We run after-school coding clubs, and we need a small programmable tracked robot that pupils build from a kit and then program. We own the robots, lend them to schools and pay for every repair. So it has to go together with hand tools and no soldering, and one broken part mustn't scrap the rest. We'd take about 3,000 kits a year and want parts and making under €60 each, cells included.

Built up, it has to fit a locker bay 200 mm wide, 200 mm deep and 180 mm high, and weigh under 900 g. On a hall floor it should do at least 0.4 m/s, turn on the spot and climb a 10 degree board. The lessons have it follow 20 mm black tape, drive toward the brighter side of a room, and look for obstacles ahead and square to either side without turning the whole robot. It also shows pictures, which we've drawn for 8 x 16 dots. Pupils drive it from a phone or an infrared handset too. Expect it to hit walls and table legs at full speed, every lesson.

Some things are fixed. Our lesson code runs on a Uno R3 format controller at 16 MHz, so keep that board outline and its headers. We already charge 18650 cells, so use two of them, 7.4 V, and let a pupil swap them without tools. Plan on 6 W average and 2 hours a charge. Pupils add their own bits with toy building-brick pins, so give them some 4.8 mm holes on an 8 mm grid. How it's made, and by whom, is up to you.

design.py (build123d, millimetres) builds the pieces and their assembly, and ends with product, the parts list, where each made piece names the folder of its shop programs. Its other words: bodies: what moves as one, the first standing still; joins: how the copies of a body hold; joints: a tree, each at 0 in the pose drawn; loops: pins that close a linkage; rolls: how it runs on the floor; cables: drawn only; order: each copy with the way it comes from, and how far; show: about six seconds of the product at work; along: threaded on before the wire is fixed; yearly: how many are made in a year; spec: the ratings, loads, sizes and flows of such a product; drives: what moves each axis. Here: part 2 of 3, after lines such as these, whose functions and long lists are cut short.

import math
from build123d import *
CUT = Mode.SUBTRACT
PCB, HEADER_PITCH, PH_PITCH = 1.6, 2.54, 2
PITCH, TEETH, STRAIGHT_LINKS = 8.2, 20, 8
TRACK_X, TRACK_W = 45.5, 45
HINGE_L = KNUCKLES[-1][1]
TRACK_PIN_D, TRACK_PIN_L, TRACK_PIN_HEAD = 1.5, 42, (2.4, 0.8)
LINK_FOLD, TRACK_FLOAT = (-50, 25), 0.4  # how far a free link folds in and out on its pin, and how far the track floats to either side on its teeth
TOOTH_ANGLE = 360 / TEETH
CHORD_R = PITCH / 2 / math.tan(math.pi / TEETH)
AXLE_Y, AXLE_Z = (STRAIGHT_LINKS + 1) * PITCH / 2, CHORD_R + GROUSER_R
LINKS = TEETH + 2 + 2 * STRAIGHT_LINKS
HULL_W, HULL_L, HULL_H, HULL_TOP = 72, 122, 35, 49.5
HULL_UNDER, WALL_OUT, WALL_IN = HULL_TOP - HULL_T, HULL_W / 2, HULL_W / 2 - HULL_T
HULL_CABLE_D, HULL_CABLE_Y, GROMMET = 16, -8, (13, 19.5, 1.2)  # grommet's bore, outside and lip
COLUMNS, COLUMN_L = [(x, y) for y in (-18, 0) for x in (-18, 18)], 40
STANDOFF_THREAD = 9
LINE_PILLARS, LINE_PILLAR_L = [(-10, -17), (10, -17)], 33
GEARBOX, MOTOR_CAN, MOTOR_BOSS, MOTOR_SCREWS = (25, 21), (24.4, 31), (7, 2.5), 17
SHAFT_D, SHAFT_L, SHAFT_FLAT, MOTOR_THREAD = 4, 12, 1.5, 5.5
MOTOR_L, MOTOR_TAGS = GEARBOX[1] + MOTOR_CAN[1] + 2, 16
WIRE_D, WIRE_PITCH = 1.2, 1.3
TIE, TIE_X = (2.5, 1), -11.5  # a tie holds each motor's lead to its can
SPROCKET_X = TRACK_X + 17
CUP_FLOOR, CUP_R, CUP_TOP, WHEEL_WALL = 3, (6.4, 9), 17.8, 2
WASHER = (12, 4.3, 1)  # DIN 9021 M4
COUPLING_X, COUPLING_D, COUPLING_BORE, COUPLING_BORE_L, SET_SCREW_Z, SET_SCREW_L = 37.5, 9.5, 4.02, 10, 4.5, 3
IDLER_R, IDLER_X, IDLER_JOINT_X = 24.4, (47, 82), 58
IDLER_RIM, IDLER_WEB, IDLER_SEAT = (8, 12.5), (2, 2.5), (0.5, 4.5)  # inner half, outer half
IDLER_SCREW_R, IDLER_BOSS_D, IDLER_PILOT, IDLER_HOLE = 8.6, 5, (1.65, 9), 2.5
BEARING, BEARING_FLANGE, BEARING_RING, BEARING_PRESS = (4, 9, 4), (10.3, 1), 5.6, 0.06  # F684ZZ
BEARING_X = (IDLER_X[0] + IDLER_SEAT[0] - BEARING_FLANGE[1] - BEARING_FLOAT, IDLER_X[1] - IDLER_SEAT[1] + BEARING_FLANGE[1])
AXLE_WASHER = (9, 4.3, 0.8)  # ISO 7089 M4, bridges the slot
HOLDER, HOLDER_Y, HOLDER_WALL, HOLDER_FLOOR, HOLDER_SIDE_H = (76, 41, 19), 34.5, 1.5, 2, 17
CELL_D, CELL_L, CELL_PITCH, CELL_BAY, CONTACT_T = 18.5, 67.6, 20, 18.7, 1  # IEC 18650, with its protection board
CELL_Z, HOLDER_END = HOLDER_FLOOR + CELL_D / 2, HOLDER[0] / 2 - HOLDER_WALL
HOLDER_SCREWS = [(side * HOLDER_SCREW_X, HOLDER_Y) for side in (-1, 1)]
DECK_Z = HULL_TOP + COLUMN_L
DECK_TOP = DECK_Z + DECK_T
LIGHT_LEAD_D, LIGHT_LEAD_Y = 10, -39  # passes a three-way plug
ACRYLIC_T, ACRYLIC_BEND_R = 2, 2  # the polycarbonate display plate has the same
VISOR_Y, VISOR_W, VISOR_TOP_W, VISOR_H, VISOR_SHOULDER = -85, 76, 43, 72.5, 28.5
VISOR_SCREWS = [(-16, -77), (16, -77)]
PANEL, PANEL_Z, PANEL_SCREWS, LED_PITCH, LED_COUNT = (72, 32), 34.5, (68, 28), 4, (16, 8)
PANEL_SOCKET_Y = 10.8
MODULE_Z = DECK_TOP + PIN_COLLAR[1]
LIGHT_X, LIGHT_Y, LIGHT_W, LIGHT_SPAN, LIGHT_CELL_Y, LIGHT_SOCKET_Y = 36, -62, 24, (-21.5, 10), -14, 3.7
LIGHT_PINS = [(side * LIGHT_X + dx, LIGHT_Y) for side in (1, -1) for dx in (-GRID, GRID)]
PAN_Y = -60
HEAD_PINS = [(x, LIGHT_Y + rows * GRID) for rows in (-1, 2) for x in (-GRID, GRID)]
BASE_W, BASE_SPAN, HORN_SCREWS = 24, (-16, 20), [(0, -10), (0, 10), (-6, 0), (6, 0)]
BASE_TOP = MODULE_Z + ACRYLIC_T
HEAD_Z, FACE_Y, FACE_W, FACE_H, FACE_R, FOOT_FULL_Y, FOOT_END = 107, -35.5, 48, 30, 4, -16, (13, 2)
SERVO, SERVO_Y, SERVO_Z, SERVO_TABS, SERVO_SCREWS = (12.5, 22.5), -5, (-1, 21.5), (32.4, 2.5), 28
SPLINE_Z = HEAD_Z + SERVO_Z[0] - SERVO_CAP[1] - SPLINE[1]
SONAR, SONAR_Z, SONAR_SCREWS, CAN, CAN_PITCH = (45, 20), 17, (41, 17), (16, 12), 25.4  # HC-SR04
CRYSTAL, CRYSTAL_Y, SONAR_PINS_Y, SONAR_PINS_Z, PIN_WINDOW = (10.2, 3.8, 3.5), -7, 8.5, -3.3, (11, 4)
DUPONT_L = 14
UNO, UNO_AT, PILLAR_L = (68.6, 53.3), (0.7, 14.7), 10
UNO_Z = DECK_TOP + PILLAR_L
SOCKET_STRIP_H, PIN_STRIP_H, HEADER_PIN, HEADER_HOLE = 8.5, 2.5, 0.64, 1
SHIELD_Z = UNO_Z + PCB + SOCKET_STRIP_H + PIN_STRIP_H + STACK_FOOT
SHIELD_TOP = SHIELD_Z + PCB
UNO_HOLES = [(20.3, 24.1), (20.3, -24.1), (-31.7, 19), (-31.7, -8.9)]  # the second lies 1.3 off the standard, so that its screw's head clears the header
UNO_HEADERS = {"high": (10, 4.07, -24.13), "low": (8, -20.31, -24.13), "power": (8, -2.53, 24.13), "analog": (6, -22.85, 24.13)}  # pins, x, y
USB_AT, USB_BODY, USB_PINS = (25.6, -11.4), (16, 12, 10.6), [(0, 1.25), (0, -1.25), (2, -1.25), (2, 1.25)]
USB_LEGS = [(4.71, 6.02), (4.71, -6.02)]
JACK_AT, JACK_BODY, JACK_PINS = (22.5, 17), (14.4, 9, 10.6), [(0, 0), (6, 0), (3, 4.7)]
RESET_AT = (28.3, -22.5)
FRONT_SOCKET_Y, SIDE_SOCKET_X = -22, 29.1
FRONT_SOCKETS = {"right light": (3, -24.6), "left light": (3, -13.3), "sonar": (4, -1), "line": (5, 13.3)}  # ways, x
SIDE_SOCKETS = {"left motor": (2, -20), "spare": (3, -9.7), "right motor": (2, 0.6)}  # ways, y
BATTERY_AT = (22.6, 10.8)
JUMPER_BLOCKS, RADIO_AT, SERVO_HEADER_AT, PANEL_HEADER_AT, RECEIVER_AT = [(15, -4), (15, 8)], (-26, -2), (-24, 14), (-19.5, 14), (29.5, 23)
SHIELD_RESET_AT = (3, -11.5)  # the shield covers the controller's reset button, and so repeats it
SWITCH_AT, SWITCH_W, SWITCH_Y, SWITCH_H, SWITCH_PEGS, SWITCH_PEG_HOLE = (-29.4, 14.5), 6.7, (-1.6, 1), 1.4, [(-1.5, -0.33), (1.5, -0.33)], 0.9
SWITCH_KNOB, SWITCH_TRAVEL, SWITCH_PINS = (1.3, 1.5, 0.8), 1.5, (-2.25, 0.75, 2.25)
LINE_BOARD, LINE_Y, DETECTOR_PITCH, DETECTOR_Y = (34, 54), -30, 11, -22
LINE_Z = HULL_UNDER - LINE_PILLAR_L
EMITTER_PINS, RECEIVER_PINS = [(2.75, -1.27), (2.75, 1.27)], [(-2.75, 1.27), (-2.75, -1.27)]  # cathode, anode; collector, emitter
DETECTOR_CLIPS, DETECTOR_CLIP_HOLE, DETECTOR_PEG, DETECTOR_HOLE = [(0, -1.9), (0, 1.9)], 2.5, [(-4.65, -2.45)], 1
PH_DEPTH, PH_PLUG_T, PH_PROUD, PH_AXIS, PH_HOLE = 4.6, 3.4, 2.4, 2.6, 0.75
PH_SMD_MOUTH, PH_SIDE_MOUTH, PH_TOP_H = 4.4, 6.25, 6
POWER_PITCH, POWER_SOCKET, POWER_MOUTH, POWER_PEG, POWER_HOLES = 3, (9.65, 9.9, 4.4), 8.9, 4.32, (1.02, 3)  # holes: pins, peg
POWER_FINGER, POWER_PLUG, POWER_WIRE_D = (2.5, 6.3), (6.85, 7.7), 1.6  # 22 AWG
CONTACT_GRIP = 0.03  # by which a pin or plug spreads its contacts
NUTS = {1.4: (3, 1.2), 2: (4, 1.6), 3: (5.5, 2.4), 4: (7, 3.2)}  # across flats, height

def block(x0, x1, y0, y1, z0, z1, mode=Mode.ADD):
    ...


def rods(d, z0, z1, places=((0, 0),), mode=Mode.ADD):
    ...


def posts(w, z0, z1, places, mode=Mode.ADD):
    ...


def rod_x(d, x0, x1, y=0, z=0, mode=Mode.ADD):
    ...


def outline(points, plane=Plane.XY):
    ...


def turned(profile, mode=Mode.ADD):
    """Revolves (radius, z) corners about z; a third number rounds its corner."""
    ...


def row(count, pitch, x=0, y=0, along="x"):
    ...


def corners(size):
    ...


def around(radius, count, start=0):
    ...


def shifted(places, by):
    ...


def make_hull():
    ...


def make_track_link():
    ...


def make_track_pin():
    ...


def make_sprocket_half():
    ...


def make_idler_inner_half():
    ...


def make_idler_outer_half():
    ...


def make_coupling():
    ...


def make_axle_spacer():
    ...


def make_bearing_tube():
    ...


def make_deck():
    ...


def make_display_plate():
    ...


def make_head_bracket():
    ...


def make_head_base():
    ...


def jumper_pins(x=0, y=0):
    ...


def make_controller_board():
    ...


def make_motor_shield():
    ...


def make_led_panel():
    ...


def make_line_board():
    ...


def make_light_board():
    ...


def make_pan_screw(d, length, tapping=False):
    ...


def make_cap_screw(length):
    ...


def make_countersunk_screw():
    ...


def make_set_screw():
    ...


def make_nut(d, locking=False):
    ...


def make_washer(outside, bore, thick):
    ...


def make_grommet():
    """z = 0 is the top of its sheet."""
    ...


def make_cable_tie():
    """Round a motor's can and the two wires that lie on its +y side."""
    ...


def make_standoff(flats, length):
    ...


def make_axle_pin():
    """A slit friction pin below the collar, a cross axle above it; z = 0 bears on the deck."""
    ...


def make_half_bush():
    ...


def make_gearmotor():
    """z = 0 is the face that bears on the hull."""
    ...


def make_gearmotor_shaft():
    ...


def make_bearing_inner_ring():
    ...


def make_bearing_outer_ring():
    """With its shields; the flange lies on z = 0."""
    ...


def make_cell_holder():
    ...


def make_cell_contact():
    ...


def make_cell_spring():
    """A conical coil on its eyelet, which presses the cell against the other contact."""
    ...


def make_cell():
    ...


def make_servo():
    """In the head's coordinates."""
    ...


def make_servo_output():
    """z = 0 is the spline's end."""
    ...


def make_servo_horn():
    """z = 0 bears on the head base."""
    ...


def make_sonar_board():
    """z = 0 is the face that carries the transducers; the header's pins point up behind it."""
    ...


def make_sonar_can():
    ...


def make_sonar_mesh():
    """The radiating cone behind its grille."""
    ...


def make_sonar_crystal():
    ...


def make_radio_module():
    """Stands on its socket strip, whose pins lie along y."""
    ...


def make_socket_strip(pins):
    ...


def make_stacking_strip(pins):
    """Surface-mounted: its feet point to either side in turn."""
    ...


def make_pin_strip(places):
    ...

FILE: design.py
def make_strip_plug(ways):
    """A crimp housing for 2.54 mm pins."""
    with BuildPart() as plug:
        block(-ways * HEADER_PITCH / 2, ways * HEADER_PITCH / 2, -1.25, 1.25, 0, DUPONT_L)
        posts(HEADER_PIN - CONTACT_GRIP, 0, 7, row(ways, HEADER_PITCH), CUT)
        for x, _ in row(ways - 1, HEADER_PITCH):
            block(x - 0.12, x + 0.12, -1.25, -1, 0, DUPONT_L, CUT)
        for x, _ in row(ways, HEADER_PITCH):
            block(x - 0.7, x + 0.7, -1.25, -0.8, 3.5, 6, CUT)
    return plug.part


def make_jumper():
    with BuildPart() as jumper:
        block(-2.5, 2.5, -1.2, 1.2, 0, 6.5)
        block(-2.5, 2.5, -0.5, 0.5, 6.5, 13.5)
        posts(HEADER_PIN - CONTACT_GRIP, 0, 6, row(2, HEADER_PITCH), CUT)
    return jumper.part


def plug_body(ways, mouth, mode=Mode.ADD):
    """The part of a PH plug that lies in its socket, with its key; mouth has z pointing out."""
    with BuildSketch(mouth) as section:
        Rectangle(ways * PH_PITCH + 0.6 - (CONTACT_GRIP if mode == CUT else 0), PH_PLUG_T)
        with Locations((0, PH_PLUG_T / 2)):
            Rectangle(1.6, 0.8)
    extrude(section.sketch, -PH_DEPTH, mode=mode)


def make_plug(ways):
    with BuildPart() as plug:
        plug_body(ways, Plane.XY)
        block(-ways - 0.9, ways + 0.9, -PH_PLUG_T / 2, PH_PLUG_T / 2 + 0.6, 0, PH_PROUD)
    return plug.part


def side_mouth(y):
    return Plane((0, -y, PH_AXIS), x_dir=(1, 0, 0), z_dir=(0, -1, 0))


TOP_MOUTH = Plane.XY.offset(PH_TOP_H)


def make_socket(ways):
    """Surface-mounted, side entry, mouth toward -y."""
    with BuildPart() as socket:
        block(-ways - 1.95, ways + 1.95, -PH_SMD_MOUTH, 1.6, 0, 5.5)
        plug_body(ways, side_mouth(PH_SMD_MOUTH), CUT)
        for x, _ in row(ways, PH_PITCH):
            block(x - 0.25, x + 0.25, 1.6, 4.2, 0, 0.5)
        for side in (-1, 1):
            block(side * (ways + 1.1), side * (ways + 1.95), -3.6, -1.4, 2.5, 5.5, CUT)
    return socket.part


def make_light_socket():
    """Through-hole, side entry, mouth toward -y."""
    with BuildPart() as socket:
        block(-3.95, 3.95, -PH_SIDE_MOUTH, 1.35, 0, 5.1)
        for x, _ in row(3, PH_PITCH):
            block(x - 0.7, x + 0.7, -0.4, 1.35, 2.2, 5.1, CUT)
        plug_body(3, side_mouth(PH_SIDE_MOUTH), CUT)
        posts(0.5, -3.4, 0, row(3, PH_PITCH))
    return socket.part


def make_line_socket():
    """Through-hole, top entry."""
    with BuildPart() as socket:
        block(-5.95, 5.95, -2.25, 2.65, 0, PH_TOP_H)
        plug_body(5, TOP_MOUTH, CUT)
        posts(0.5, -3.2, 0, row(5, PH_PITCH))
    return socket.part


BATTERY_MOUTH = Plane((0, -POWER_MOUTH, POWER_SOCKET[2] / 2), x_dir=(1, 0, 0), z_dir=(0, -1, 0))


def battery_fingers(mouth, mode=Mode.ADD):
    """The plug's two contact fingers; one has cut corners as its key."""
    side = POWER_FINGER[0] - (CONTACT_GRIP if mode == CUT else 0)
    with BuildSketch(mouth) as section:
        with Locations(*row(2, POWER_PITCH)):
            Rectangle(side, POWER_FINGER[0])
        chamfer(section.vertices().group_by(Axis.Y)[0].sort_by(Axis.X)[:2], 0.6)
    extrude(section.sketch, -POWER_FINGER[1], mode=mode)


def make_battery_socket():
    """Through-hole, side entry, mouth toward -y, with a ramp for the plug's latch."""
    wide, deep, high = POWER_SOCKET
    with BuildPart() as socket:
        block(-wide / 2, wide / 2, -POWER_MOUTH, deep - POWER_MOUTH, 0, high)
        extrude(outline([(-POWER_MOUTH, high), (2 - POWER_MOUTH, high), (2 - POWER_MOUTH, high + 1.2)], Plane.YZ), 0.7, both=True)
        battery_fingers(BATTERY_MOUTH, CUT)
        posts(HEADER_PIN, -3.2, 0, row(2, POWER_PITCH))
        rods(POWER_HOLES[1] - 0.2, -3, 0, [(0, -POWER_PEG)])
    return socket.part


def make_battery_plug():
    (wide, long), top = POWER_PLUG, POWER_SOCKET[2] / 2
    with BuildPart() as plug:
        battery_fingers(Plane.XY)
        block(-wide / 2, wide / 2, 0.2 - top, top, 0, long)
        block(-1.5, 1.5, top, top + 1.3, 1.5, 2.7)
        block(-1.5, 1.5, top + 1.3, top + 2.1, -3.4, long - 1)  # the latch's hook is left off
    return plug.part


def make_reset_switch():
    with BuildPart() as switch:
        block(-2.25, 2.25, -2.25, 2.25, 0, 2.4)
        for _, y in row(2, 3.2, along="y"):
            block(-3.2, 3.2, y - 0.3, y + 0.3, 0, 0.3)
    return switch.part


def make_reset_button():
    with BuildPart() as button:
        turned([(0, 2.4), (1.25, 2.4), (1.25, 3.8, 0.3), (0, 3.8)])
    return button.part


def make_power_switch():
    (wide, _, thick), (front, back) = SWITCH_KNOB, SWITCH_Y
    with BuildPart() as switch:
        block(-SWITCH_W / 2, SWITCH_W / 2, front, back, 0, SWITCH_H)
        block(-(wide + SWITCH_TRAVEL) / 2, (wide + SWITCH_TRAVEL) / 2, front, 0, (SWITCH_H - thick) / 2, (SWITCH_H + thick) / 2, CUT)
        for x in SWITCH_PINS:
            block(x - 0.2, x + 0.2, back, back + 0.9, 0, 0.2)
        rods(SWITCH_PEG_HOLE - 0.15, -0.5, 0, SWITCH_PEGS)
    return switch.part


def make_power_slider():
    """Switched on."""
    (wide, long, thick), front = SWITCH_KNOB, SWITCH_Y[0]
    with BuildPart() as slider:
        block(-(SWITCH_TRAVEL + wide) / 2, (wide - SWITCH_TRAVEL) / 2, front - long, 0, (SWITCH_H - thick) / 2, (SWITCH_H + thick) / 2)
        chamfer(slider.edges().filter_by(Axis.Z).group_by(Axis.Y)[0], 0.2)
    return slider.part


def make_usb_socket():
    """USB type B, mouth toward +x."""
    length, wide, high = USB_BODY
    with BuildPart() as socket:
        block(-1, length - 1, -wide / 2, wide / 2, 0, high)
        mouth = outline([(-4.2, 1.5), (4.2, 1.5), (4.2, 7.8), (2.8, 9.3), (-2.8, 9.3), (-4.2, 7.8)], Plane.YZ.offset(length - 1))
        extrude(mouth, 8.5, dir=(-1, 0, 0), mode=CUT)
        block(6, length - 1.6, -2.8, 2.8, 3.8, 7)
        rods(0.8, -3.2, 0, USB_PINS)
        rods(2, -3.2, 1, USB_LEGS)
    return socket.part


def make_power_jack():
    """For a 5.5 x 2.1 barrel plug, mouth toward +x."""
    length, wide, high = JACK_BODY
    axis = high - wide / 2
    with BuildPart() as jack:
        block(-0.7, length - 0.7, -wide / 2, wide / 2, 0, axis)
        rod_x(wide - 0.4, -0.7, length - 0.7, z=axis)
        block(length - 4.2, length - 0.7, -wide / 2, wide / 2, 0, high)
        rod_x(6.3, 3, length, z=axis, mode=CUT)
        rod_x(2, 2, length - 2, z=axis)
        rods(1.4, -3.2, 1, JACK_PINS)
    return jack.part


def make_receiver():
    with BuildPart() as receiver:
        block(-3.2, 3.2, -1.5, 1.5, 0, 7.6)
        with Locations((0, 1.5, 4.6)):
            Sphere(2)
        posts(0.5, -3, 0, row(3, HEADER_PITCH))
    return receiver.part


def make_line_detector():
    with BuildPart() as detector:
        with BuildSketch() as housing:
            Rectangle(10.2, 5.8)
            chamfer(housing.vertices().group_by(Axis.X)[-1], 1.65)
        extrude(amount=5.2)
        block(-0.3, 0.3, -2.4, 2.4, 5.2, 7)
        with Locations((-2.2, 0, 5.3), (2.2, 0, 5.3)):
            Sphere(1.5)
        posts(0.5, -3.5, 0, EMITTER_PINS + RECEIVER_PINS)
        posts(1.5, -PCB - 1, 0, DETECTOR_CLIPS)  # the clips' barbs are left off
        rods(0.8, -1, 0, DETECTOR_PEG)
    return detector.part


def make_photoresistor():
    with BuildPart() as cell:
        with BuildSketch():
            Circle(2.55)
            Rectangle(5.2, 4.3, mode=Mode.INTERSECT)
        extrude(amount=2.2)
        rods(0.5, -3.4, 0, row(2, 3.4))
    return cell.part


# ---------------------------------------------------------------- places

SIDES = [Rot(0, 0, 0), Rot(0, 0, 180)]  # left, right
UP, OUT, IN, DOWN, FORWARD, BACK = Rot(0, 0, 0), Rot(0, 90, 0), Rot(0, -90, 0), Rot(180, 0, 0), Rot(90, 0, 0), Rot(-90, 0, 0)


def at(places, z, facing=UP):
    return [Pos(x, y, z) * facing for x, y in places]


def on_drive(x, facing=OUT):
    return [side * Pos(x, -AXLE_Y, AXLE_Z) * facing for side in SIDES]


def on_idler(x, facing=OUT):
    return [side * Pos(x, AXLE_Y, AXLE_Z) * facing for side in SIDES]


def by_side(*lists):
    """Left copies first, then right ones."""
    return [place for side in zip(*lists) for place in side]


def link_places():
    """Round the sprocket from below, back along the top, round the idler and forward along the floor."""
    half = [Pos(0, -AXLE_Y, 0) * Rot(180 - k * TOOTH_ANGLE, 0, 0) for k in range(TEETH // 2 + 1)]
    half += [Pos(0, (k + 1) * PITCH - AXLE_Y, 0) for k in range(STRAIGHT_LINKS)]
    return [side * Pos(TRACK_X, 0, AXLE_Z) * Rot(turn, 0, 0) * place * Pos(0, -PITCH / 2, CHORD_R) for side in SIDES for turn in (0, 180) for place in half]


LINK_PLACES = link_places()
HEAD = Pos(0, PAN_Y, HEAD_Z)
SONAR_PLACE = HEAD * Pos(0, FACE_Y + ACRYLIC_T, SONAR_Z) * FORWARD
PANEL_BACK = VISOR_Y + ACRYLIC_T + NUTS[2][1] + PCB
PANEL_PLACE = Pos(0, PANEL_BACK, PANEL_Z) * FORWARD
LINE_PLACE = Pos(0, LINE_Y, LINE_Z) * Rot(0, 180, 0)
LIGHT_PLACES = [Pos(side * LIGHT_X, LIGHT_Y, MODULE_Z) for side in (1, -1)]
ON_UNO, UNDER_SHIELD, ON_SHIELD = Pos(*UNO_AT, UNO_Z + PCB), Pos(*UNO_AT, SHIELD_Z), Pos(*UNO_AT, SHIELD_TOP)
CELL_PLACES = [Pos(0, HOLDER_Y, HULL_TOP + CELL_Z) * side * Pos(0, -CELL_PITCH / 2, 0) for side in SIDES]
ALONG_Y = Rot(0, 0, 90)
RESET_PLACES = [ON_UNO * Pos(*RESET_AT), ON_SHIELD * Pos(*SHIELD_RESET_AT)]
SWITCH_PLACE = ON_SHIELD * Pos(*SWITCH_AT) * Rot(0, 0, -90)

SOCKET = {name: ON_SHIELD * Pos(x, FRONT_SOCKET_Y) for name, (_, x) in FRONT_SOCKETS.items()}
SOCKET |= {name: ON_SHIELD * Pos(SIDE_SOCKET_X, y) * ALONG_Y for name, (_, y) in SIDE_SOCKETS.items()}
SOCKET["panel"] = PANEL_PLACE * Pos(0, PANEL_SOCKET_Y) * DOWN
PLUG = {name: place * side_mouth(PH_SMD_MOUTH).location for name, place in SOCKET.items()}
LIGHT_SOCKETS = [place * Pos(0, LIGHT_SOCKET_Y, PCB) * Rot(0, 0, 180) for place in LIGHT_PLACES]
LINE_SOCKET = LINE_PLACE * Pos(0, HULL_CABLE_Y - LINE_Y) * Rot(0, 180, 0)
PLUG["left sensor"], PLUG["right sensor"] = [place * side_mouth(PH_SIDE_MOUTH).location for place in LIGHT_SOCKETS]
PLUG["line sensor"] = LINE_SOCKET * TOP_MOUTH.location
BATTERY_SOCKET = ON_SHIELD * Pos(*BATTERY_AT) * ALONG_Y
PLUG["battery"] = BATTERY_SOCKET * BATTERY_MOUTH.location
STRIP_PLUG = {"sonar": HEAD * Pos(0, FACE_Y + ACRYLIC_T - SONAR_PINS_Z, SONAR_Z + SONAR_PINS_Y + 1),
              "panel": ON_SHIELD * Pos(*PANEL_HEADER_AT, PIN_STRIP_H) * ALONG_Y, "servo": ON_SHIELD * Pos(*SERVO_HEADER_AT, PIN_STRIP_H) * ALONG_Y}


def copies(piece, places):
    return [place * piece for place in places]


def headers(base, pins, facing=UP):
    return [base * Pos(x, y) * facing for n, x, y in UNO_HEADERS.values() if n == pins]


def jumper_places(block_at):
    return [ON_SHIELD * Pos(x, y, PIN_STRIP_H) for x, y in row(4, HEADER_PITCH, *block_at, "y")]


if __name__ == "__main__":
    m3x6, m3x10, m2x8, nut_m3, nut_m2 = make_pan_screw(3, 6), make_pan_screw(3, 10), make_pan_screw(2, 8), make_nut(3), make_nut(2)
    jumper, strip_6 = make_jumper(), make_socket_strip(6)
    pillars, servo_screws = shifted(UNO_HOLES, UNO_AT), row(2, SERVO_SCREWS, y=PAN_Y + SERVO_Y, along="y")
    bearings = by_side(on_idler(BEARING_X[0]), on_idler(BEARING_X[1], IN))
    assembly = Compound(children=[
        Pos(0, 0, HULL_TOP) * make_hull(),  # Hull-1
        *copies(make_gearmotor(), on_drive(WALL_IN)),  # Gearmotor
        *copies(make_gearmotor_shaft(), on_drive(WALL_IN)),  # Gearmotor shaft
        *copies(m3x6, [place * Pos(x, y) for place in on_drive(WALL_OUT) for x, y in row(2, MOTOR_SCREWS)]),  # Motor screw
        *copies(make_cable_tie(), on_drive(TIE_X)),  # Cable tie
        Pos(0, HULL_CABLE_Y, HULL_TOP) * make_grommet(),  # Grommet-1
        *copies(make_coupling(), on_drive(COUPLING_X)),  # Coupling
        *copies(make_set_screw(), [side * Pos(COUPLING_X + SET_SCREW_Z, -AXLE_Y, AXLE_Z + SHAFT_FLAT + SET_SCREW_L) for side in SIDES]),  # Set screw
        *copies(make_sprocket_half(), by_side(on_drive(SPROCKET_X, IN), on_drive(SPROCKET_X))),  # Sprocket half
        *copies(make_washer(*WASHER), on_drive(SPROCKET_X + CUP_FLOOR)),  # Sprocket washer
        *copies(make_cap_screw(12), on_drive(SPROCKET_X + CUP_FLOOR + WASHER[2])),  # Sprocket screw
        *copies(make_idler_inner_half(), on_idler(IDLER_X[0])),  # Idler inner half
        *copies(make_idler_outer_half(), on_idler(IDLER_X[1], OUT * DOWN)),  # Idler outer half
        *copies(make_pan_screw(2.2, 16, True), [place * Pos(x, y) * DOWN for place in on_idler(IDLER_X[0] + IDLER_WEB[0]) for x, y in around(IDLER_SCREW_R, 3)]),  # Idler screw
        *copies(make_bearing_inner_ring(), bearings),  # Bearing inner ring
        *copies(make_bearing_outer_ring(), bearings),  # Bearing outer ring
        *copies(make_bearing_tube(), on_idler(BEARING_X[0] + BEARING[2])),  # Bearing tube
        *copies(make_axle_spacer(), on_idler(WALL_OUT + AXLE_WASHER[2])),  # Axle spacer
        *copies(make_washer(*AXLE_WASHER), on_idler(WALL_OUT)),  # Axle washer
        *copies(make_cap_screw(50), on_idler(BEARING_X[1])),  # Axle screw
        *copies(make_nut(4, True), on_idler(WALL_IN, IN)),  # Axle nut
        *copies(make_track_link(), LINK_PLACES),  # Track link
        *copies(make_track_pin(), [place * Pos(HINGE_L, 0, 0) * OUT for place in LINK_PLACES]),  # Track pin
        Pos(0, HOLDER_Y, HULL_TOP) * make_cell_holder(),  # Cell holder-1
        *copies(make_cell_contact(), [place * Pos(HOLDER_END, 0, 0) * IN for place in CELL_PLACES]),  # Cell contact
        *copies(make_cell_spring(), [place * Pos(-HOLDER_END, 0, 0) * OUT for place in CELL_PLACES]),  # Cell spring
        *copies(make_cell(), [place * Pos(HOLDER_END - CONTACT_T - CELL_L, 0, 0) * OUT for place in CELL_PLACES]),  # Cell
        *copies(make_countersunk_screw(), at(HOLDER_SCREWS, HULL_TOP + HOLDER_FLOOR)),  # Holder screw
        *copies(nut_m3, at(HOLDER_SCREWS, HULL_UNDER, DOWN)),  # Holder nut
        *copies(make_standoff(4.7, LINE_PILLAR_L), at(LINE_PILLARS, LINE_Z)),  # Line pillar
        *copies(m3x6, at(LINE_PILLARS, HULL_TOP) + at(LINE_PILLARS, LINE_Z - PCB, DOWN)),  # Line screw
        LINE_PLACE * make_line_board(),  # Line board-1
        *copies(make_line_detector(), [LINE_PLACE * place for place in at(row(3, DETECTOR_PITCH, y=DETECTOR_Y), PCB)]),  # Line detector
        LINE_SOCKET * make_line_socket(),  # Line socket-1
        *copies(make_standoff(5.5, COLUMN_L), at(COLUMNS, HULL_TOP)),  # Column
        *copies(make_pan_screw(3, 8), at(COLUMNS, HULL_UNDER, DOWN)),  # Column screw
        *copies(m3x10, at(COLUMNS, DECK_TOP)),  # Deck screw
        Pos(0, 0, DECK_Z) * make_deck(),  # Deck-1
        Pos(0, VISOR_Y, DECK_Z) * make_display_plate(),  # Display plate-1
        *copies(m3x10, at(VISOR_SCREWS, DECK_TOP)),  # Display screw
        *copies(nut_m3, at(VISOR_SCREWS, DECK_Z - ACRYLIC_T, DOWN)),  # Display nut
        PANEL_PLACE * make_led_panel(),  # LED panel-1
        *copies(m2x8, [PANEL_PLACE * place for place in at(corners(PANEL_SCREWS), PANEL_BACK - VISOR_Y)]),  # Panel screw
        *copies(nut_m2, [PANEL_PLACE * place * ALONG_Y for place in at(corners(PANEL_SCREWS), PCB) + at(corners(PANEL_SCREWS), 0, DOWN)]),  # Panel nut
        *copies(make_standoff(4.7, PILLAR_L), at(pillars, DECK_TOP)),  # Board pillar
        *copies(m3x6, at(pillars, DECK_Z, DOWN) + at(pillars, UNO_Z + PCB)),  # Board screw
        Pos(*UNO_AT, UNO_Z) * make_controller_board(),  # Controller board-1
        ON_UNO * Pos(*USB_AT) * make_usb_socket(),  # USB socket-1
        ON_UNO * Pos(*JACK_AT) * make_power_jack(),  # Power jack-1
        *copies(make_reset_switch(), RESET_PLACES),  # Reset switch
        *copies(make_reset_button(), RESET_PLACES),  # Reset button
        *copies(make_socket_strip(10), headers(ON_UNO, 10)),  # Socket strip 10
        *copies(make_socket_strip(8), headers(ON_UNO, 8)),  # Socket strip 8
        *copies(strip_6, headers(ON_UNO, 6)),  # Socket strip 6
        UNDER_SHIELD * make_motor_shield(),  # Motor shield-1
        *copies(make_stacking_strip(10), headers(UNDER_SHIELD, 10, DOWN)),  # Pin strip 10
        *copies(make_stacking_strip(8), headers(UNDER_SHIELD, 8, DOWN)),  # Pin strip 8
        *copies(make_stacking_strip(6), headers(UNDER_SHIELD, 6, DOWN)),  # Pin strip 6
        ON_SHIELD * Pos(*RADIO_AT) * ALONG_Y * strip_6,  # Radio socket-1
        ON_SHIELD * Pos(*RADIO_AT, SOCKET_STRIP_H) * make_radio_module(),  # Radio module-1
        ON_SHIELD * Pos(*SERVO_HEADER_AT) * ALONG_Y * make_pin_strip(row(3, HEADER_PITCH)),  # Servo header-1
        ON_SHIELD * Pos(*PANEL_HEADER_AT) * ALONG_Y * make_pin_strip(row(4, HEADER_PITCH)),  # Panel header-1
        *copies(make_pin_strip(jumper_pins()), [ON_SHIELD * Pos(*place) for place in JUMPER_BLOCKS]),  # Jumper header
        *copies(jumper, jumper_places(JUMPER_BLOCKS[0])),  # Red jumper
        *copies(jumper, jumper_places(JUMPER_BLOCKS[1])),  # Blue jumper
        ON_SHIELD * Pos(*RECEIVER_AT) * make_receiver(),  # Infrared receiver-1
        SWITCH_PLACE * make_power_switch(),  # Power switch-1
        SWITCH_PLACE * make_power_slider(),  # Power slider-1
        BATTERY_SOCKET * make_battery_socket(),  # Battery socket-1
        PLUG["battery"] * make_battery_plug(),  # Battery plug-1
        *copies(make_socket(2), [SOCKET["left motor"], SOCKET["right motor"]]),  # Socket PH2
        *copies(make_socket(3), [SOCKET["left light"], SOCKET["right light"], SOCKET["spare"]]),  # Socket PH3
        *copies(make_socket(4), [SOCKET["sonar"], SOCKET["panel"]]),  # Socket PH4
        SOCKET["line"] * make_socket(5),  # Socket PH5-1
        *copies(make_plug(2), [PLUG["left motor"], PLUG["right motor"]]),  # Plug PH2
        *copies(make_plug(3), [PLUG[name] for name in ("left light", "right light", "left sensor", "right sensor")]),  # Plug PH3
        *copies(make_plug(4), [PLUG["sonar"], PLUG["panel"]]),  # Plug PH4
        *copies(make_plug(5), [PLUG["line"], PLUG["line sensor"]]),  # Plug PH5
        *copies(make_strip_plug(4), [STRIP_PLUG["sonar"], STRIP_PLUG["panel"]]),  # Strip plug 4
        STRIP_PLUG["servo"] * make_strip_plug(3),  # Strip plug 3-1
        *copies(make_axle_pin(), at(LIGHT_PINS + HEAD_PINS, DECK_TOP)),  # Axle pin
        *copies(make_half_bush(), at(LIGHT_PINS, MODULE_Z + PCB) + at(HEAD_PINS, BASE_TOP)),  # Half bush
        *copies(make_light_board(), LIGHT_PLACES),  # Light board
        *copies(make_photoresistor(), [place * Pos(0, LIGHT_CELL_Y, PCB) for place in LIGHT_PLACES]),  # Photoresistor
        *copies(make_light_socket(), LIGHT_SOCKETS),  # Light socket
        Pos(0, PAN_Y, MODULE_Z) * make_head_base(),  # Head base-1
        Pos(0, PAN_Y, BASE_TOP) * make_servo_horn(),  # Servo horn-1
        *copies(make_pan_screw(1.2, 5, True), at(shifted(HORN_SCREWS, (0, PAN_Y)), MODULE_Z, DOWN)),  # Horn screw
        Pos(0, PAN_Y, SPLINE_Z - 1) * DOWN * make_pan_screw(2, 4),  # Spline screw-1
        Pos(0, PAN_Y, SPLINE_Z) * make_servo_output(),  # Servo output-1
        HEAD * make_servo(),  # Servo-1
        HEAD * make_head_bracket(),  # Head bracket-1
        *copies(m2x8, at(servo_screws, HEAD_Z + ACRYLIC_T + SERVO_TABS[1])),  # Servo screw
        *copies(nut_m2, at(servo_screws, HEAD_Z, DOWN)),  # Servo nut
        SONAR_PLACE * make_sonar_board(),  # Sonar board-1
        *copies(make_sonar_can(), [SONAR_PLACE * place for place in at(row(2, CAN_PITCH), 0)]),  # Sonar transducer
        *copies(make_sonar_mesh(), [SONAR_PLACE * place for place in at(row(2, CAN_PITCH), 0)]),  # Sonar mesh
        SONAR_PLACE * Pos(0, CRYSTAL_Y) * make_sonar_crystal(),  # Sonar crystal-1
        *copies(make_pan_screw(1.4, 8), [SONAR_PLACE * place for place in at(corners(SONAR_SCREWS), ACRYLIC_T)]),  # Sonar screw
        *copies(make_nut(1.4), [SONAR_PLACE * place for place in at(corners(SONAR_SCREWS), -PCB, DOWN)]),  # Sonar nut
    ])


# ---------------------------------------------------------------- the product

def named(piece, *numbers):
    return [f"{piece}-{n}" for n in numbers]


def made(folder, material, finish, **more):
    return {"folder": folder, "material": material, "finish": finish, **more}


def bought(name, material, finish, grams, **more):
    return {"bought": name, "material": material, "finish": finish, "grams": grams, **more}


def standard(name):
    return {"bought": name, "finish": "nickel"}


def thread(d, pitch, start, end, male=False):
    return {"male": male, "d": d, "pitch": pitch, "from": list(start), "to": list(end)}


def standoff_threads(length):
    spans = [(0, length)] if length <= 2 * STANDOFF_THREAD else [(0, STANDOFF_THREAD), (length - STANDOFF_THREAD, length)]
    return [thread(3, 0.5, (0, 0, a), (0, 0, b)) for a, b in spans]


BLACK, YELLOW, CREAM, WHITE, GREY = "#141416 plastic", "#f2d21f plastic", "#eee6cf plastic", "#f4f4f0 plastic", "#9aa5b8 plastic"
GEARMOTOR = "25 mm DC gear motor JGA25-370, 34:1, 5 V 200 rpm, 0.25 N m stall at 1.5 A, with suppression capacitor"
SERVO_NAME = "9 g micro servo SG90 with potentiometer, 4.8 to 6 V, 0.13 N m stall"
SONAR_NAME = "HC-SR04 ultrasonic sensor module 5 V 15 mA"
HOLDER_NAME = "battery holder for two 18650 cells in series, with leads"
RESET_NAME = "tactile switch PTS647, 4.5 x 4.5 x 3.8, 12 V 50 mA"
SWITCH_NAME = "slide switch MSK-12C02, changeover, 12 V 50 mA"
BEARING_NAME = "flanged ball bearing F684ZZ 4x9x4"

PIECES = {
    "Hull": made("hull", "aluminium 5052-H32", "#3f86b8 anodised aluminium"),
    "Track link": made("track_link", "PA6", "#202024 plastic"),
    "Track pin": made("track_pin", "cold-heading steel C10C", "blackened steel"),
    "Sprocket half": made("sprocket_half", "ABS", GREY),
    "Idler inner half": made("idler_inner_half", "ABS", GREY),
    "Idler outer half": made("idler_outer_half", "ABS", GREY),
    "Coupling": made("coupling", "brass C360", "brass"),
    "Axle spacer": made("axle_spacer", "aluminium 6061-T6", "aluminium"),
    "Bearing tube": made("bearing_tube", "brass C360", "brass"),
    "Deck": made("deck", "acrylic", BLACK),
    "Display plate": made("display_plate", "PC", "dark grey clear"),  # takes the knocks of low obstacles
    "Head bracket": made("head_bracket", "acrylic", BLACK),
    "Head base": made("head_base", "acrylic", BLACK),
    "Controller board": made("controller_board", "FR4", BLACK),
    "Motor shield": made("motor_shield", "FR4", BLACK),
    "LED panel": made("led_panel", "FR4", BLACK),
    "Line board": made("line_board", "FR4", BLACK),
    "Light board": made("light_board", "FR4", BLACK),
    "Gearmotor": bought(GEARMOTOR, "steel", "zinc steel", 86, threads=[thread(3, 0.5, (x, y, 0), (x, y, -MOTOR_THREAD)) for x, y in row(2, MOTOR_SCREWS)]),
    "Gearmotor shaft": bought(GEARMOTOR, "steel", "steel", 4),
    "Bearing inner ring": bought(BEARING_NAME, "bearing steel 100Cr6", "steel", 0.3),
    "Bearing outer ring": bought(BEARING_NAME, "bearing steel 100Cr6", "steel", 0.9),
    **{name: standard("ISO7045 M3x6") for name in ("Line screw", "Board screw")},
    **{name: standard("ISO7045 M2x8") for name in ("Panel screw", "Servo screw")},
    **{name: standard("ISO4032 M3") for name in ("Holder nut", "Display nut")},
    **{name: standard("ISO4032 M2") for name in ("Panel nut", "Servo nut")},
    "Motor screw": standard("ISO7045 M3x6 with thread lock"),  # locked against shaking, as are the set screw and the sprocket's screw
    "Column screw": standard("ISO7045 M3x8"),

    **{name: standard("ISO7045 M3x10") for name in ("Deck screw", "Display screw")},
    "Holder screw": standard("ISO10642 M3x8"),
    "Spline screw": standard("ISO7045 M2x4"),
    "Set screw": {"bought": "ISO4026 M3x3 with thread lock"},
    "Sprocket screw": standard("ISO4762 M4x12 with nylon locking patch"),
    "Axle screw": standard("ISO4762 M4x50"),
    "Axle nut": standard("ISO10511 M4"),
    "Axle washer": standard("ISO7089 M4"),
    "Grommet": bought("open grommet for a 16 mm hole in 1.5 mm sheet", "rubber", "black rubber", 0.7),
    "Cable tie": bought("cable tie 2.5 x 150, for bundles to 35 mm", "PA6", BLACK, 0.3, flexible=True),
    "Idler screw": standard("TAPPING 2.2x16"),
    "Horn screw": standard("TAPPING 1.2x5"),
    "Sprocket washer": bought("wide washer DIN 9021 4.3 x 12", "steel", "nickel", 0.8),
    "Sonar screw": bought("pan head screw M1.4 x 8", "steel", "nickel", 0.13, threads=[thread(1.4, 0.3, (0, 0, 0), (0, 0, -8), True)]),
    "Sonar nut": bought("hexagon nut M1.4", "steel", "nickel", 0.06, threads=[thread(1.4, 0.3, (0, 0, 0), (0, 0, NUTS[1.4][1]))]),
    "Column": bought("nylon hex standoff M3 x 40, female both ends", "PA6", "#e4e2e0 plastic", 1.1, threads=standoff_threads(COLUMN_L)),
    "Board pillar": bought("brass hex standoff M3 x 10, female both ends", "brass", "brass", 1.1, threads=standoff_threads(PILLAR_L)),
    "Line pillar": bought("brass hex standoff M3 x 33, female both ends", "brass", "brass", 4.5, threads=standoff_threads(LINE_PILLAR_L)),
    "Axle pin": bought("brick-compatible friction axle pin", "acetal (POM)", "#1560c8 plastic", 0.25, flexible=True),
    "Half bush": bought("brick-compatible half bush", "ABS", YELLOW, 0.1),
    "Cell holder": bought(HOLDER_NAME, "PP", BLACK, 15),
    "Cell contact": bought(HOLDER_NAME, "steel", "nickel", 0.4),
    "Cell spring": bought(HOLDER_NAME, "spring steel", "nickel", 0.6, flexible=True),
    "Cell": bought("18650 lithium cell 3.7 V 2.2 Ah, button top, with protection circuit and PTC thermistor", "steel", "#1f35c0 plastic", 45),
    "Servo": bought(SERVO_NAME, "ABS", "#26262c plastic", 8.5),
    "Servo output": bought(SERVO_NAME, "acetal (POM)", WHITE, 0.5, threads=[thread(2, 0.4, (0, 0, 0), (0, 0, 4))]),
    "Servo horn": bought("cross horn for a 4.8 mm spline", "PA6", WHITE, 0.3),
    "Sonar board": bought(SONAR_NAME, "FR4", "#14507e plastic", 4),
    "Sonar transducer": bought(SONAR_NAME, "aluminium", "aluminium", 1.9),
    "Sonar mesh": bought(SONAR_NAME, "PP", "#3a3a3e plastic", 0.1),
    "Sonar crystal": bought(SONAR_NAME, "steel", "nickel", 0.5),
    "Radio module": bought("Bluetooth LE serial module BT24, 5 V 20 mA", "FR4", "#8fb4c4 plastic", 3.5),
    "USB socket": bought("USB type B socket", "steel", "nickel", 3),
    "Power jack": bought("DC jack 5.5 x 2.1, 2.5 A", "PBT-GF30", BLACK, 1.4),
    "Reset switch": bought(RESET_NAME, "PA6", "nickel", 0.1),
    "Reset button": bought(RESET_NAME, "PA6", "#e8605a plastic", 0.02),
    "Power switch": bought(SWITCH_NAME, "steel", "nickel", 0.1),
    "Power slider": bought(SWITCH_NAME, "PA6", WHITE, 0.01),
    "Battery socket": bought("Micro-Fit 3.0 socket 43650-0200, 2 ways, 5 A", "PA6", CREAM, 0.6),
    "Battery plug": bought("Micro-Fit 3.0 plug 43645-0200, 2 ways, 5 A", "PA6", WHITE, 0.5),
    **{f"Socket strip {n}": bought(f"socket strip 1 x {n}, 2.54 mm, 3 A", "PBT-GF30", YELLOW, 0.08 * n) for n in (6, 8, 10)},
    **{f"Pin strip {n}": bought(f"surface-mount pin header 1 x {n}, 2.54 mm, 3 A", "PBT-GF30", BLACK, 0.06 * n) for n in (6, 8, 10)},
    "Radio socket": bought("socket strip 1 x 6, 2.54 mm, 3 A", "PBT-GF30", YELLOW, 0.5),
    "Servo header": bought("pin header 1 x 3, 2.54 mm, 3 A", "PBT-GF30", YELLOW, 0.2),
    "Panel header": bought("pin header 1 x 4, 2.54 mm, 3 A", "PBT-GF30", YELLOW, 0.25),
    "Jumper header": bought("pin header 2 x 4, 2.54 mm, 3 A", "PBT-GF30", YELLOW, 0.5),
    "Red jumper": bought("red jumper cap with handle, 2.54 mm", "PBT-GF30", "#e8434a plastic", 0.15),
    "Blue jumper": bought("blue jumper cap with handle, 2.54 mm", "PBT-GF30", "#3d9be0 plastic", 0.15),
    "Infrared receiver": bought("infrared receiver TSOP38238, 38 kHz", "PC", BLACK, 0.3),
    "Line detector": bought("reflective optical sensor TCRT5000", "PC", "#2a2d30 plastic", 0.3),
    "Photoresistor": bought("photoresistor GL5528", "ceramic", "#e6b9a8 plastic", 0.2),
    "Light socket": bought("JST PH socket S3B-PH-K, 2 A", "PA6", "#6fcf84 plastic", 0.2),
    "Line socket": bought("JST PH socket B5B-PH-K, 2 A", "PA6", WHITE, 0.3),
    **{f"Socket PH{n}": bought(f"JST PH socket S{n}B-PH-SM4-TB, 2 A", "PA6", CREAM, 0.1 * n) for n in (2, 3, 4, 5)},
    **{f"Plug PH{n}": bought(f"JST PH plug PHR-{n}, 2 A", "PA6", WHITE, 0.05 * n) for n in (2, 3, 4, 5)},
    **{f"Strip plug {n}": bought(f"crimp plug 1 x {n}, 2.54 mm, 3 A", "PA6", BLACK, 0.12 * n) for n in (3, 4)},
}

HANDS = {"left": (1, 1), "right": (2, -1)}  # number of the copies, sign of x


def sprocket_copies(n):
    return [f"{p}-{n}" for p in ("Gearmotor shaft", "Coupling", "Set screw", "Sprocket washer", "Sprocket screw")] + named("Sprocket half", 2 * n - 1, 2 * n)


def idler_copies(n):
    return [f"Idler inner half-{n}", f"Idler outer half-{n}", *named("Idler screw", 3 * n - 2, 3 * n - 1, 3 * n), *named("Bearing outer ring", 2 * n - 1, 2 * n)]


def track_numbers(n):
    return range((n - 1) * LINKS + 1, n * LINKS + 1)


# Each track is a closed chain: a link and the pin that is pressed into it make one body, on whose pin the link before it hinges.
# It is tied to its sprocket by the link that has just entered the teeth. That holds for half a turn forward; truly each link takes over in turn, without end
SEATED = {"left": TEETH // 2, "right": 0}


def link_body(hand, k):
    return f"{hand} link {k % LINKS + 1}"


def pin_joint(hand, k):
    return f"{hand} pin {k % LINKS + 1}"


def pin_middle(hand, k):
    n, _ = HANDS[hand]
    return list((LINK_PLACES[(n - 1) * LINKS + k % LINKS] * Pos(HINGE_L / 2, 0, 0)).position)


def link_heading(place):
    """How far a link has turned at a place on the loop, counted in pitches: a tooth's angle for each pitch on a wheel, and nothing on the straight runs."""
    wheels, along = divmod(place, LINKS // 2)
    return -180 * wheels - TOOTH_ANGLE * min(along, TEETH // 2)


def link_fold(place):
    return link_heading(place) - link_heading(place - 1)


def chain_joints(hand):
    (_, sign), first = HANDS[hand], SEATED[hand]
    seat = {"name": f"{hand} side play", "type": "slide", "on": f"{hand} sprocket", "moves": link_body(hand, first), "at": pin_middle(hand, first), "axis": [sign, 0, 0], "range": [-TRACK_FLOAT, TRACK_FLOAT]}
    return [seat, *[{"name": pin_joint(hand, k), "type": "hinge", "on": link_body(hand, k - 1), "moves": link_body(hand, k), "at": pin_middle(hand, k), "axis": [sign, 0, 0],
                     "range": [limit - link_fold(k) for limit in LINK_FOLD], "limp": True} for k in range(first + 1, first + LINKS)]]


def driven_on(pitches):
    """Wheels and links, once the robot has driven so many pitches forward."""
    pose = {}
    for hand, (_, sign) in HANDS.items():
        pose[f"{hand} track"] = pose[f"{hand} idler"] = pitches * TOOTH_ANGLE
        pose |= {pin_joint(hand, k): link_fold(k - sign * pitches) - link_fold(k) for k in range(LINKS) if k != SEATED[hand]}
    return pose


def drive(pitches):
    """A step for each pitch: within one, the hinges that meet a wheel or leave it fold evenly with the sprocket."""
    return [{"move": driven_on(k), "seconds": 0.14, "steady": True} for k in pitches]


SONAR_COPIES = ["Sonar board-1", "Sonar crystal-1", *named("Sonar transducer", 1, 2), *named("Sonar mesh", 1, 2)]
BODIES = {
    "hull": ["Hull-1"],
    **{f"{hand} sprocket": sprocket_copies(n) for hand, (n, _) in HANDS.items()},
    **{f"{hand} idler": idler_copies(n) for hand, (n, _) in HANDS.items()},
    **{link_body(hand, k): [f"Track link-{copy}", f"Track pin-{copy}"] for hand, (n, _) in HANDS.items() for k, copy in enumerate(track_numbers(n))},
    "head": ["Head bracket-1", "Servo-1", *named("Servo screw", 1, 2), *named("Servo nut", 1, 2), *SONAR_COPIES, *named("Sonar screw", 1, 2, 3, 4), *named("Sonar nut", 1, 2, 3, 4), "Strip plug 4-1"],
}

SOLDERED = {
    "Controller board-1": ["USB socket-1", "Power jack-1", "Socket strip 10-1", *named("Socket strip 8", 1, 2), "Socket strip 6-1", "Reset switch-1"],
    "Motor shield-1": ["Pin strip 10-1", *named("Pin strip 8", 1, 2), "Pin strip 6-1", "Radio socket-1", "Servo header-1", "Panel header-1", *named("Jumper header", 1, 2), "Infrared receiver-1",
                       "Battery socket-1", *named("Socket PH2", 1, 2), *named("Socket PH3", 1, 2, 3), "Socket PH4-1", "Socket PH5-1", "Reset switch-2", "Power switch-1"],
    "LED panel-1": ["Socket PH4-2"],
    "Line board-1": [*named("Line detector", 1, 2, 3), "Line socket-1"],
    **{f"Light board-{n}": [f"Photoresistor-{n}", f"Light socket-{n}"] for n in (1, 2)},
}
PLUGGED = [
    ("Battery plug-1", "Battery socket-1"), *zip(named("Plug PH2", 1, 2), named("Socket PH2", 1, 2)), *zip(named("Plug PH3", 1, 2, 3, 4), named("Socket PH3", 1, 2) + named("Light socket", 1, 2)),
    *zip(named("Plug PH4", 1, 2), named("Socket PH4", 1, 2)), ("Plug PH5-1", "Socket PH5-1"), ("Plug PH5-2", "Line socket-1"),
    ("Strip plug 4-1", "Sonar board-1"), ("Strip plug 4-2", "Panel header-1"), ("Strip plug 3-1", "Servo header-1"), ("Radio module-1", "Radio socket-1"),
    *[(f"Pin strip {s}", f"Socket strip {s}") for s in ("10-1", "8-1", "8-2", "6-1")],
    *[(f"{colour} jumper-{k}", f"Jumper header-{n}") for n, colour in ((1, "Red"), (2, "Blue")) for k in range(1, 5)],
]
JOINS = [
    *[[f"Track pin-{k}", f"Track link-{k}", "press"] for k in range(1, 2 * LINKS + 1)],
    *[[f"Bearing outer ring-{2 * n}", f"Idler outer half-{n}", "press"] for n in (1, 2)],
    *[[f"Axle pin-{k}", "Deck-1", "press"] for k in range(1, 9)],  # the slit shank springs into its hole, and its lip catches below
    *[[f"Half bush-{k}", f"Axle pin-{k}", "press"] for k in range(1, 9)],
    *[[f"Cell-{n}", "Cell holder-1", "snap"] for n in (1, 2)],
    ["Grommet-1", "Hull-1", "snap"],
    *[[f"Cable tie-{n}", f"Gearmotor-{n}", "tie"] for n in (1, 2)],
    *[[part, board, "solder"] for board, parts in SOLDERED.items() for part in parts],
    *[[plug, socket, "press"] for plug, socket in PLUGGED],  # held by spring contacts, and pulled off by hand
]

ABOVE, BELOW, FRONT, REAR = [0, 0, 1], [0, 0, -1], [0, -1, 0], [0, 1, 0]


def put(what, way=None, travel=20):
    step = {"put": [what] if isinstance(what, str) else list(what)}
    return step | {"from": way, "travel": travel} if way else step


def board_group(name, board, *sides, then=()):
    """A board with its soldered parts; sides: (way, how many of them). then: further steps on the bench."""
    steps, parts = [put(board)], list(SOLDERED[board])
    for way, count in sides:
        steps.append(put(parts[:count], way, 12))
        parts = parts[count:]
    return {"group": name, "steps": [*steps, *then]}


def drive_steps(hand):
    n, sign = HANDS[hand]
    out, (a, b) = [sign, 0, 0], (2 * n - 1, 2 * n)
    return [
        {"put": [f"Gearmotor-{n}", f"Gearmotor shaft-{n}"], "path": [[-sign * (SHAFT_L + 0.5), 0, 0], [0, 0, -40]]},
        {"put": [f"Cable tie-{n}"], "in_place": "tied"}, put(named("Motor screw", a, b), out), put(f"Coupling-{n}", out), put(f"Set screw-{n}", ABOVE),
        put(f"Sprocket half-{a}", out, 30), put(f"Sprocket half-{b}", out), put(f"Sprocket washer-{n}", out), put(f"Sprocket screw-{n}", out, 30),
    ]


def idler_steps(hand):
    n, sign = HANDS[hand]
    out, inward, (a, b) = [sign, 0, 0], [-sign, 0, 0], (2 * n - 1, 2 * n)
    return [
        {"group": f"{hand} wheel", "steps": [
            put(f"Idler outer half-{n}"), put([f"Bearing outer ring-{b}", f"Bearing inner ring-{b}"], out), put(f"Idler inner half-{n}", inward),
            put(named("Idler screw", 3 * n - 2, 3 * n - 1, 3 * n), inward), put(f"Bearing tube-{n}", inward, 35), put([f"Bearing outer ring-{a}", f"Bearing inner ring-{a}"], inward),
            put(f"Axle screw-{n}", out, 60), put(f"Axle spacer-{n}", inward, 25), put(f"Axle washer-{n}", inward, 15)]},
        put(f"@{hand} wheel", out), put(f"Axle nut-{n}", inward, 10),
    ]


def track_steps(hand):
    """Each link is laid over the fingers of the one before; the last swings up into the top run from inside the loop."""
    # Truly the track is pinned and closed on a jig, pushed on from the side with both wheels in its loop, and set by sliding the idler
    n, sign = HANDS[hand]
    places, numbers, last = LINK_PLACES, list(track_numbers(n)), TEETH // 2 + STRAIGHT_LINKS // 2
    steps = [put(f"Track link-{k}", list(Plane(places[k - 1]).z_dir), 10) for k in numbers[last + 1:] + numbers[:last]]
    closing = {"put": [f"Track link-{numbers[last]}"], "turn": {"at": list(places[numbers[last] - 1].position), "axis": [-sign, 0, 0], "angle": 42},
               "path": [[0, 2.6 * sign, -1.5], [0, 0, -20], [sign * (TRACK_W + 5), 0, 0]]}
    return [*steps, closing, put(named("Track pin", *numbers), [sign, 0, 0], TRACK_PIN_L + 5)]


ORDER = [  # each plug comes on its lead, and is passed through the grommet and the deck before it goes in
    put("Hull-1"), put("Grommet-1", ABOVE, 10),
    put(["Cell holder-1", *named("Cell contact", 1, 2), *named("Cell spring", 1, 2)], ABOVE), put(named("Holder screw", 1, 2), ABOVE, 30), put(named("Holder nut", 1, 2), BELOW, 40),
    put(named("Column", 1, 2, 3, 4), ABOVE), put(named("Column screw", 1, 2, 3, 4), BELOW, 40),
    put(named("Line pillar", 1, 2), BELOW, 40), put(named("Line screw", 1, 2), ABOVE, 50),
    *drive_steps("left"), *drive_steps("right"), *idler_steps("left"), *idler_steps("right"), *track_steps("left"), *track_steps("right"),
    board_group("line sensor", "Line board-1", (BELOW, 3), (ABOVE, 1), then=[put("Plug PH5-2", ABOVE, 10)]), put("@line sensor", BELOW), put(named("Line screw", 3, 4), BELOW),
    {"group": "deck", "steps": [
        put("Deck-1"), put(named("Board pillar", 1, 2, 3, 4), ABOVE), put(named("Board screw", 1, 2, 3, 4), BELOW),
        {"group": "display", "steps": [
            put("Display plate-1"), put(named("Panel screw", 1, 2, 3, 4), FRONT), put(named("Panel nut", 1, 2, 3, 4), REAR),
            board_group("panel", "LED panel-1", (REAR, 1)), put("@panel", REAR), put(named("Panel nut", 5, 6, 7, 8), REAR), put("Plug PH4-2", ABOVE, 8)]},
        put("@display", BELOW), put(named("Display screw", 1, 2), ABOVE), put(named("Display nut", 1, 2), BELOW, 10)]},
    put("@deck", ABOVE, 90), put(named("Deck screw", 1, 2, 3, 4), ABOVE),
    board_group("controller", "Controller board-1", (ABOVE, 6), then=[put(["Reset switch-1", "Reset button-1"], ABOVE, 12)]), put("@controller", ABOVE), put(named("Board screw", 5, 6, 7, 8), ABOVE),
    board_group("shield", "Motor shield-1", (BELOW, 4), (ABOVE, 14), then=[put(["Reset switch-2", "Reset button-2"], ABOVE, 12), put(["Power switch-1", "Power slider-1"], ABOVE, 12)]), put("@shield", ABOVE),
    put(named("Red jumper", 1, 3) + named("Blue jumper", 1, 3), ABOVE), put(named("Red jumper", 2, 4) + named("Blue jumper", 2, 4), ABOVE), put("Radio module-1", ABOVE),
    put([*named("Plug PH2", 1, 2), "Battery plug-1"], [1, 0, 0], 10), put([*named("Plug PH3", 1, 2), "Plug PH4-1", "Plug PH5-1"], FRONT, 10), put(["Strip plug 4-2", "Strip plug 3-1"], ABOVE),
    put(named("Axle pin", 1, 2, 3, 4), ABOVE),
    *[step for n in (1, 2) for step in (board_group(f"light sensor {n}", f"Light board-{n}", (ABOVE, 2)), put(f"@light sensor {n}", ABOVE))],
    put(named("Half bush", 1, 2, 3, 4), ABOVE), put(named("Plug PH3", 3, 4), REAR, 10),
    {"group": "pan head", "steps": [
        put("Head base-1"), put("Servo horn-1", ABOVE), put(named("Horn screw", 1, 2, 3, 4), BELOW), put(named("Axle pin", 5, 6, 7, 8), BELOW), put(named("Half bush", 5, 6, 7, 8), ABOVE),
        {"group": "sonar head", "steps": [
            put("Head bracket-1"), put(SONAR_COPIES, REAR), put(named("Sonar screw", 1, 2, 3, 4), FRONT), put(named("Sonar nut", 1, 2, 3, 4), REAR),
            put(["Servo-1", "Servo output-1"], ABOVE, 40), put(named("Servo screw", 1, 2), ABOVE, 30), put(named("Servo nut", 1, 2), BELOW), put("Strip plug 4-1", ABOVE)]},
        put("@sonar head", ABOVE), put("Spline screw-1", BELOW)]},
    put("@pan head", ABOVE, 30),
    *[{"put": [f"Cell-{n}"], "path": [[0, 0, HOLDER_SIDE_H - HOLDER_FLOOR + 0.8], [0, 60, 0]]} for n in (1, 2)],  # from the rear, under the deck
]

X, Y, Z = Vector(1, 0, 0), Vector(0, 1, 0), Vector(0, 0, 1)
WIRE = {"black": "#161616", "red": "#d8282e", "yellow": "#e8c820", "green": "#22b08a", "blue": "#3c58d0", "white": "#eeeeee", "orange": "#f08a24", "brown": "#6e3a1e"}


def via(x, y, z, across, body="hull", way=None):
    return body, Vector(x, y, z), across * WIRE_PITCH, way


def end(place, height, pitch, body="hull", flip=1):
    """Where wires leave a plug, along its z."""
    plane = Plane(place)
    return body, plane.origin + plane.z_dir * height, plane.x_dir * pitch * flip, plane.z_dir


def ph(name, flip=1):
    return end(PLUG[name], PH_PROUD, PH_PITCH, flip=flip)


def lead(colours, *stations, d=WIRE_D):
    """Wires side by side through stations (body, point, step from wire to wire, direction)."""
    colours, wires = colours.split(), []
    for k, colour in enumerate(colours):
        points = [point + across * (k - (len(colours) - 1) / 2) for _, point, across, _ in stations]
        through = []
        for i, (body, _, _, way) in enumerate(stations):
            if way is None:
                way = (points[i + 1] - points[i]).normalized() + (points[i] - points[i - 1]).normalized()
            way = way.normalized() * (-1 if i == len(stations) - 1 else 1)
            through.append([body, [round(v, 2) for v in points[i]], [round(v, 3) for v in way]])
        wires.append({"d": d, "finish": f"{WIRE[colour]} plastic", "through": through})
    return wires


def motor_tail(sign):
    """From a motor's tags, round its end and under its tie."""
    end_x, axis_y = sign * (WALL_IN - MOTOR_L), -sign * AXLE_Y
    side_y = axis_y + sign * (MOTOR_CAN[0] + WIRE_D) / 2
    return [("hull", Vector(end_x, axis_y, AXLE_Z), Z * MOTOR_TAGS, X * -sign), via(end_x - sign * 6, (axis_y + side_y) / 2, AXLE_Z, Z * 6),
            via(end_x + sign * 2, side_y, AXLE_Z, Z, way=X * sign), via(sign * (TIE_X + 2), side_y, AXLE_Z, Z, way=X * sign)]


def eyelets(x_sign, dy, across, way):
    """Where wires are soldered to the holder's contacts."""
    return "hull", Vector(x_sign * (HOLDER[0] / 2 + 1), HOLDER_Y + dy, HULL_TOP + CELL_Z), across, way


def light_lead(hand):
    _, sign = HANDS[hand]
    socket_x = UNO_AT[0] + FRONT_SOCKETS[f"{hand} light"][1]
    return lead("yellow red black", ph(f"{hand} sensor", -1), via(sign * LIGHT_X, LIGHT_LEAD_Y, DECK_Z + 1, X, way=-Z), via(sign * 31, -36, 80, (X + Y * sign) * 0.7),
                via(sign * 20, -32, 76, Y * sign), via(sign * 8 - 2, -27, 81, (Y * sign - X) * 0.7), via(sign * 2.5 - 4, -22.5, DECK_Z + 1.5, -X, way=Z),
                via((socket_x + sign * 2.5 - 4) / 2, -24, 103, -X), via(socket_x, -23.5, 114.5, -X), ph(f"{hand} light", -1))
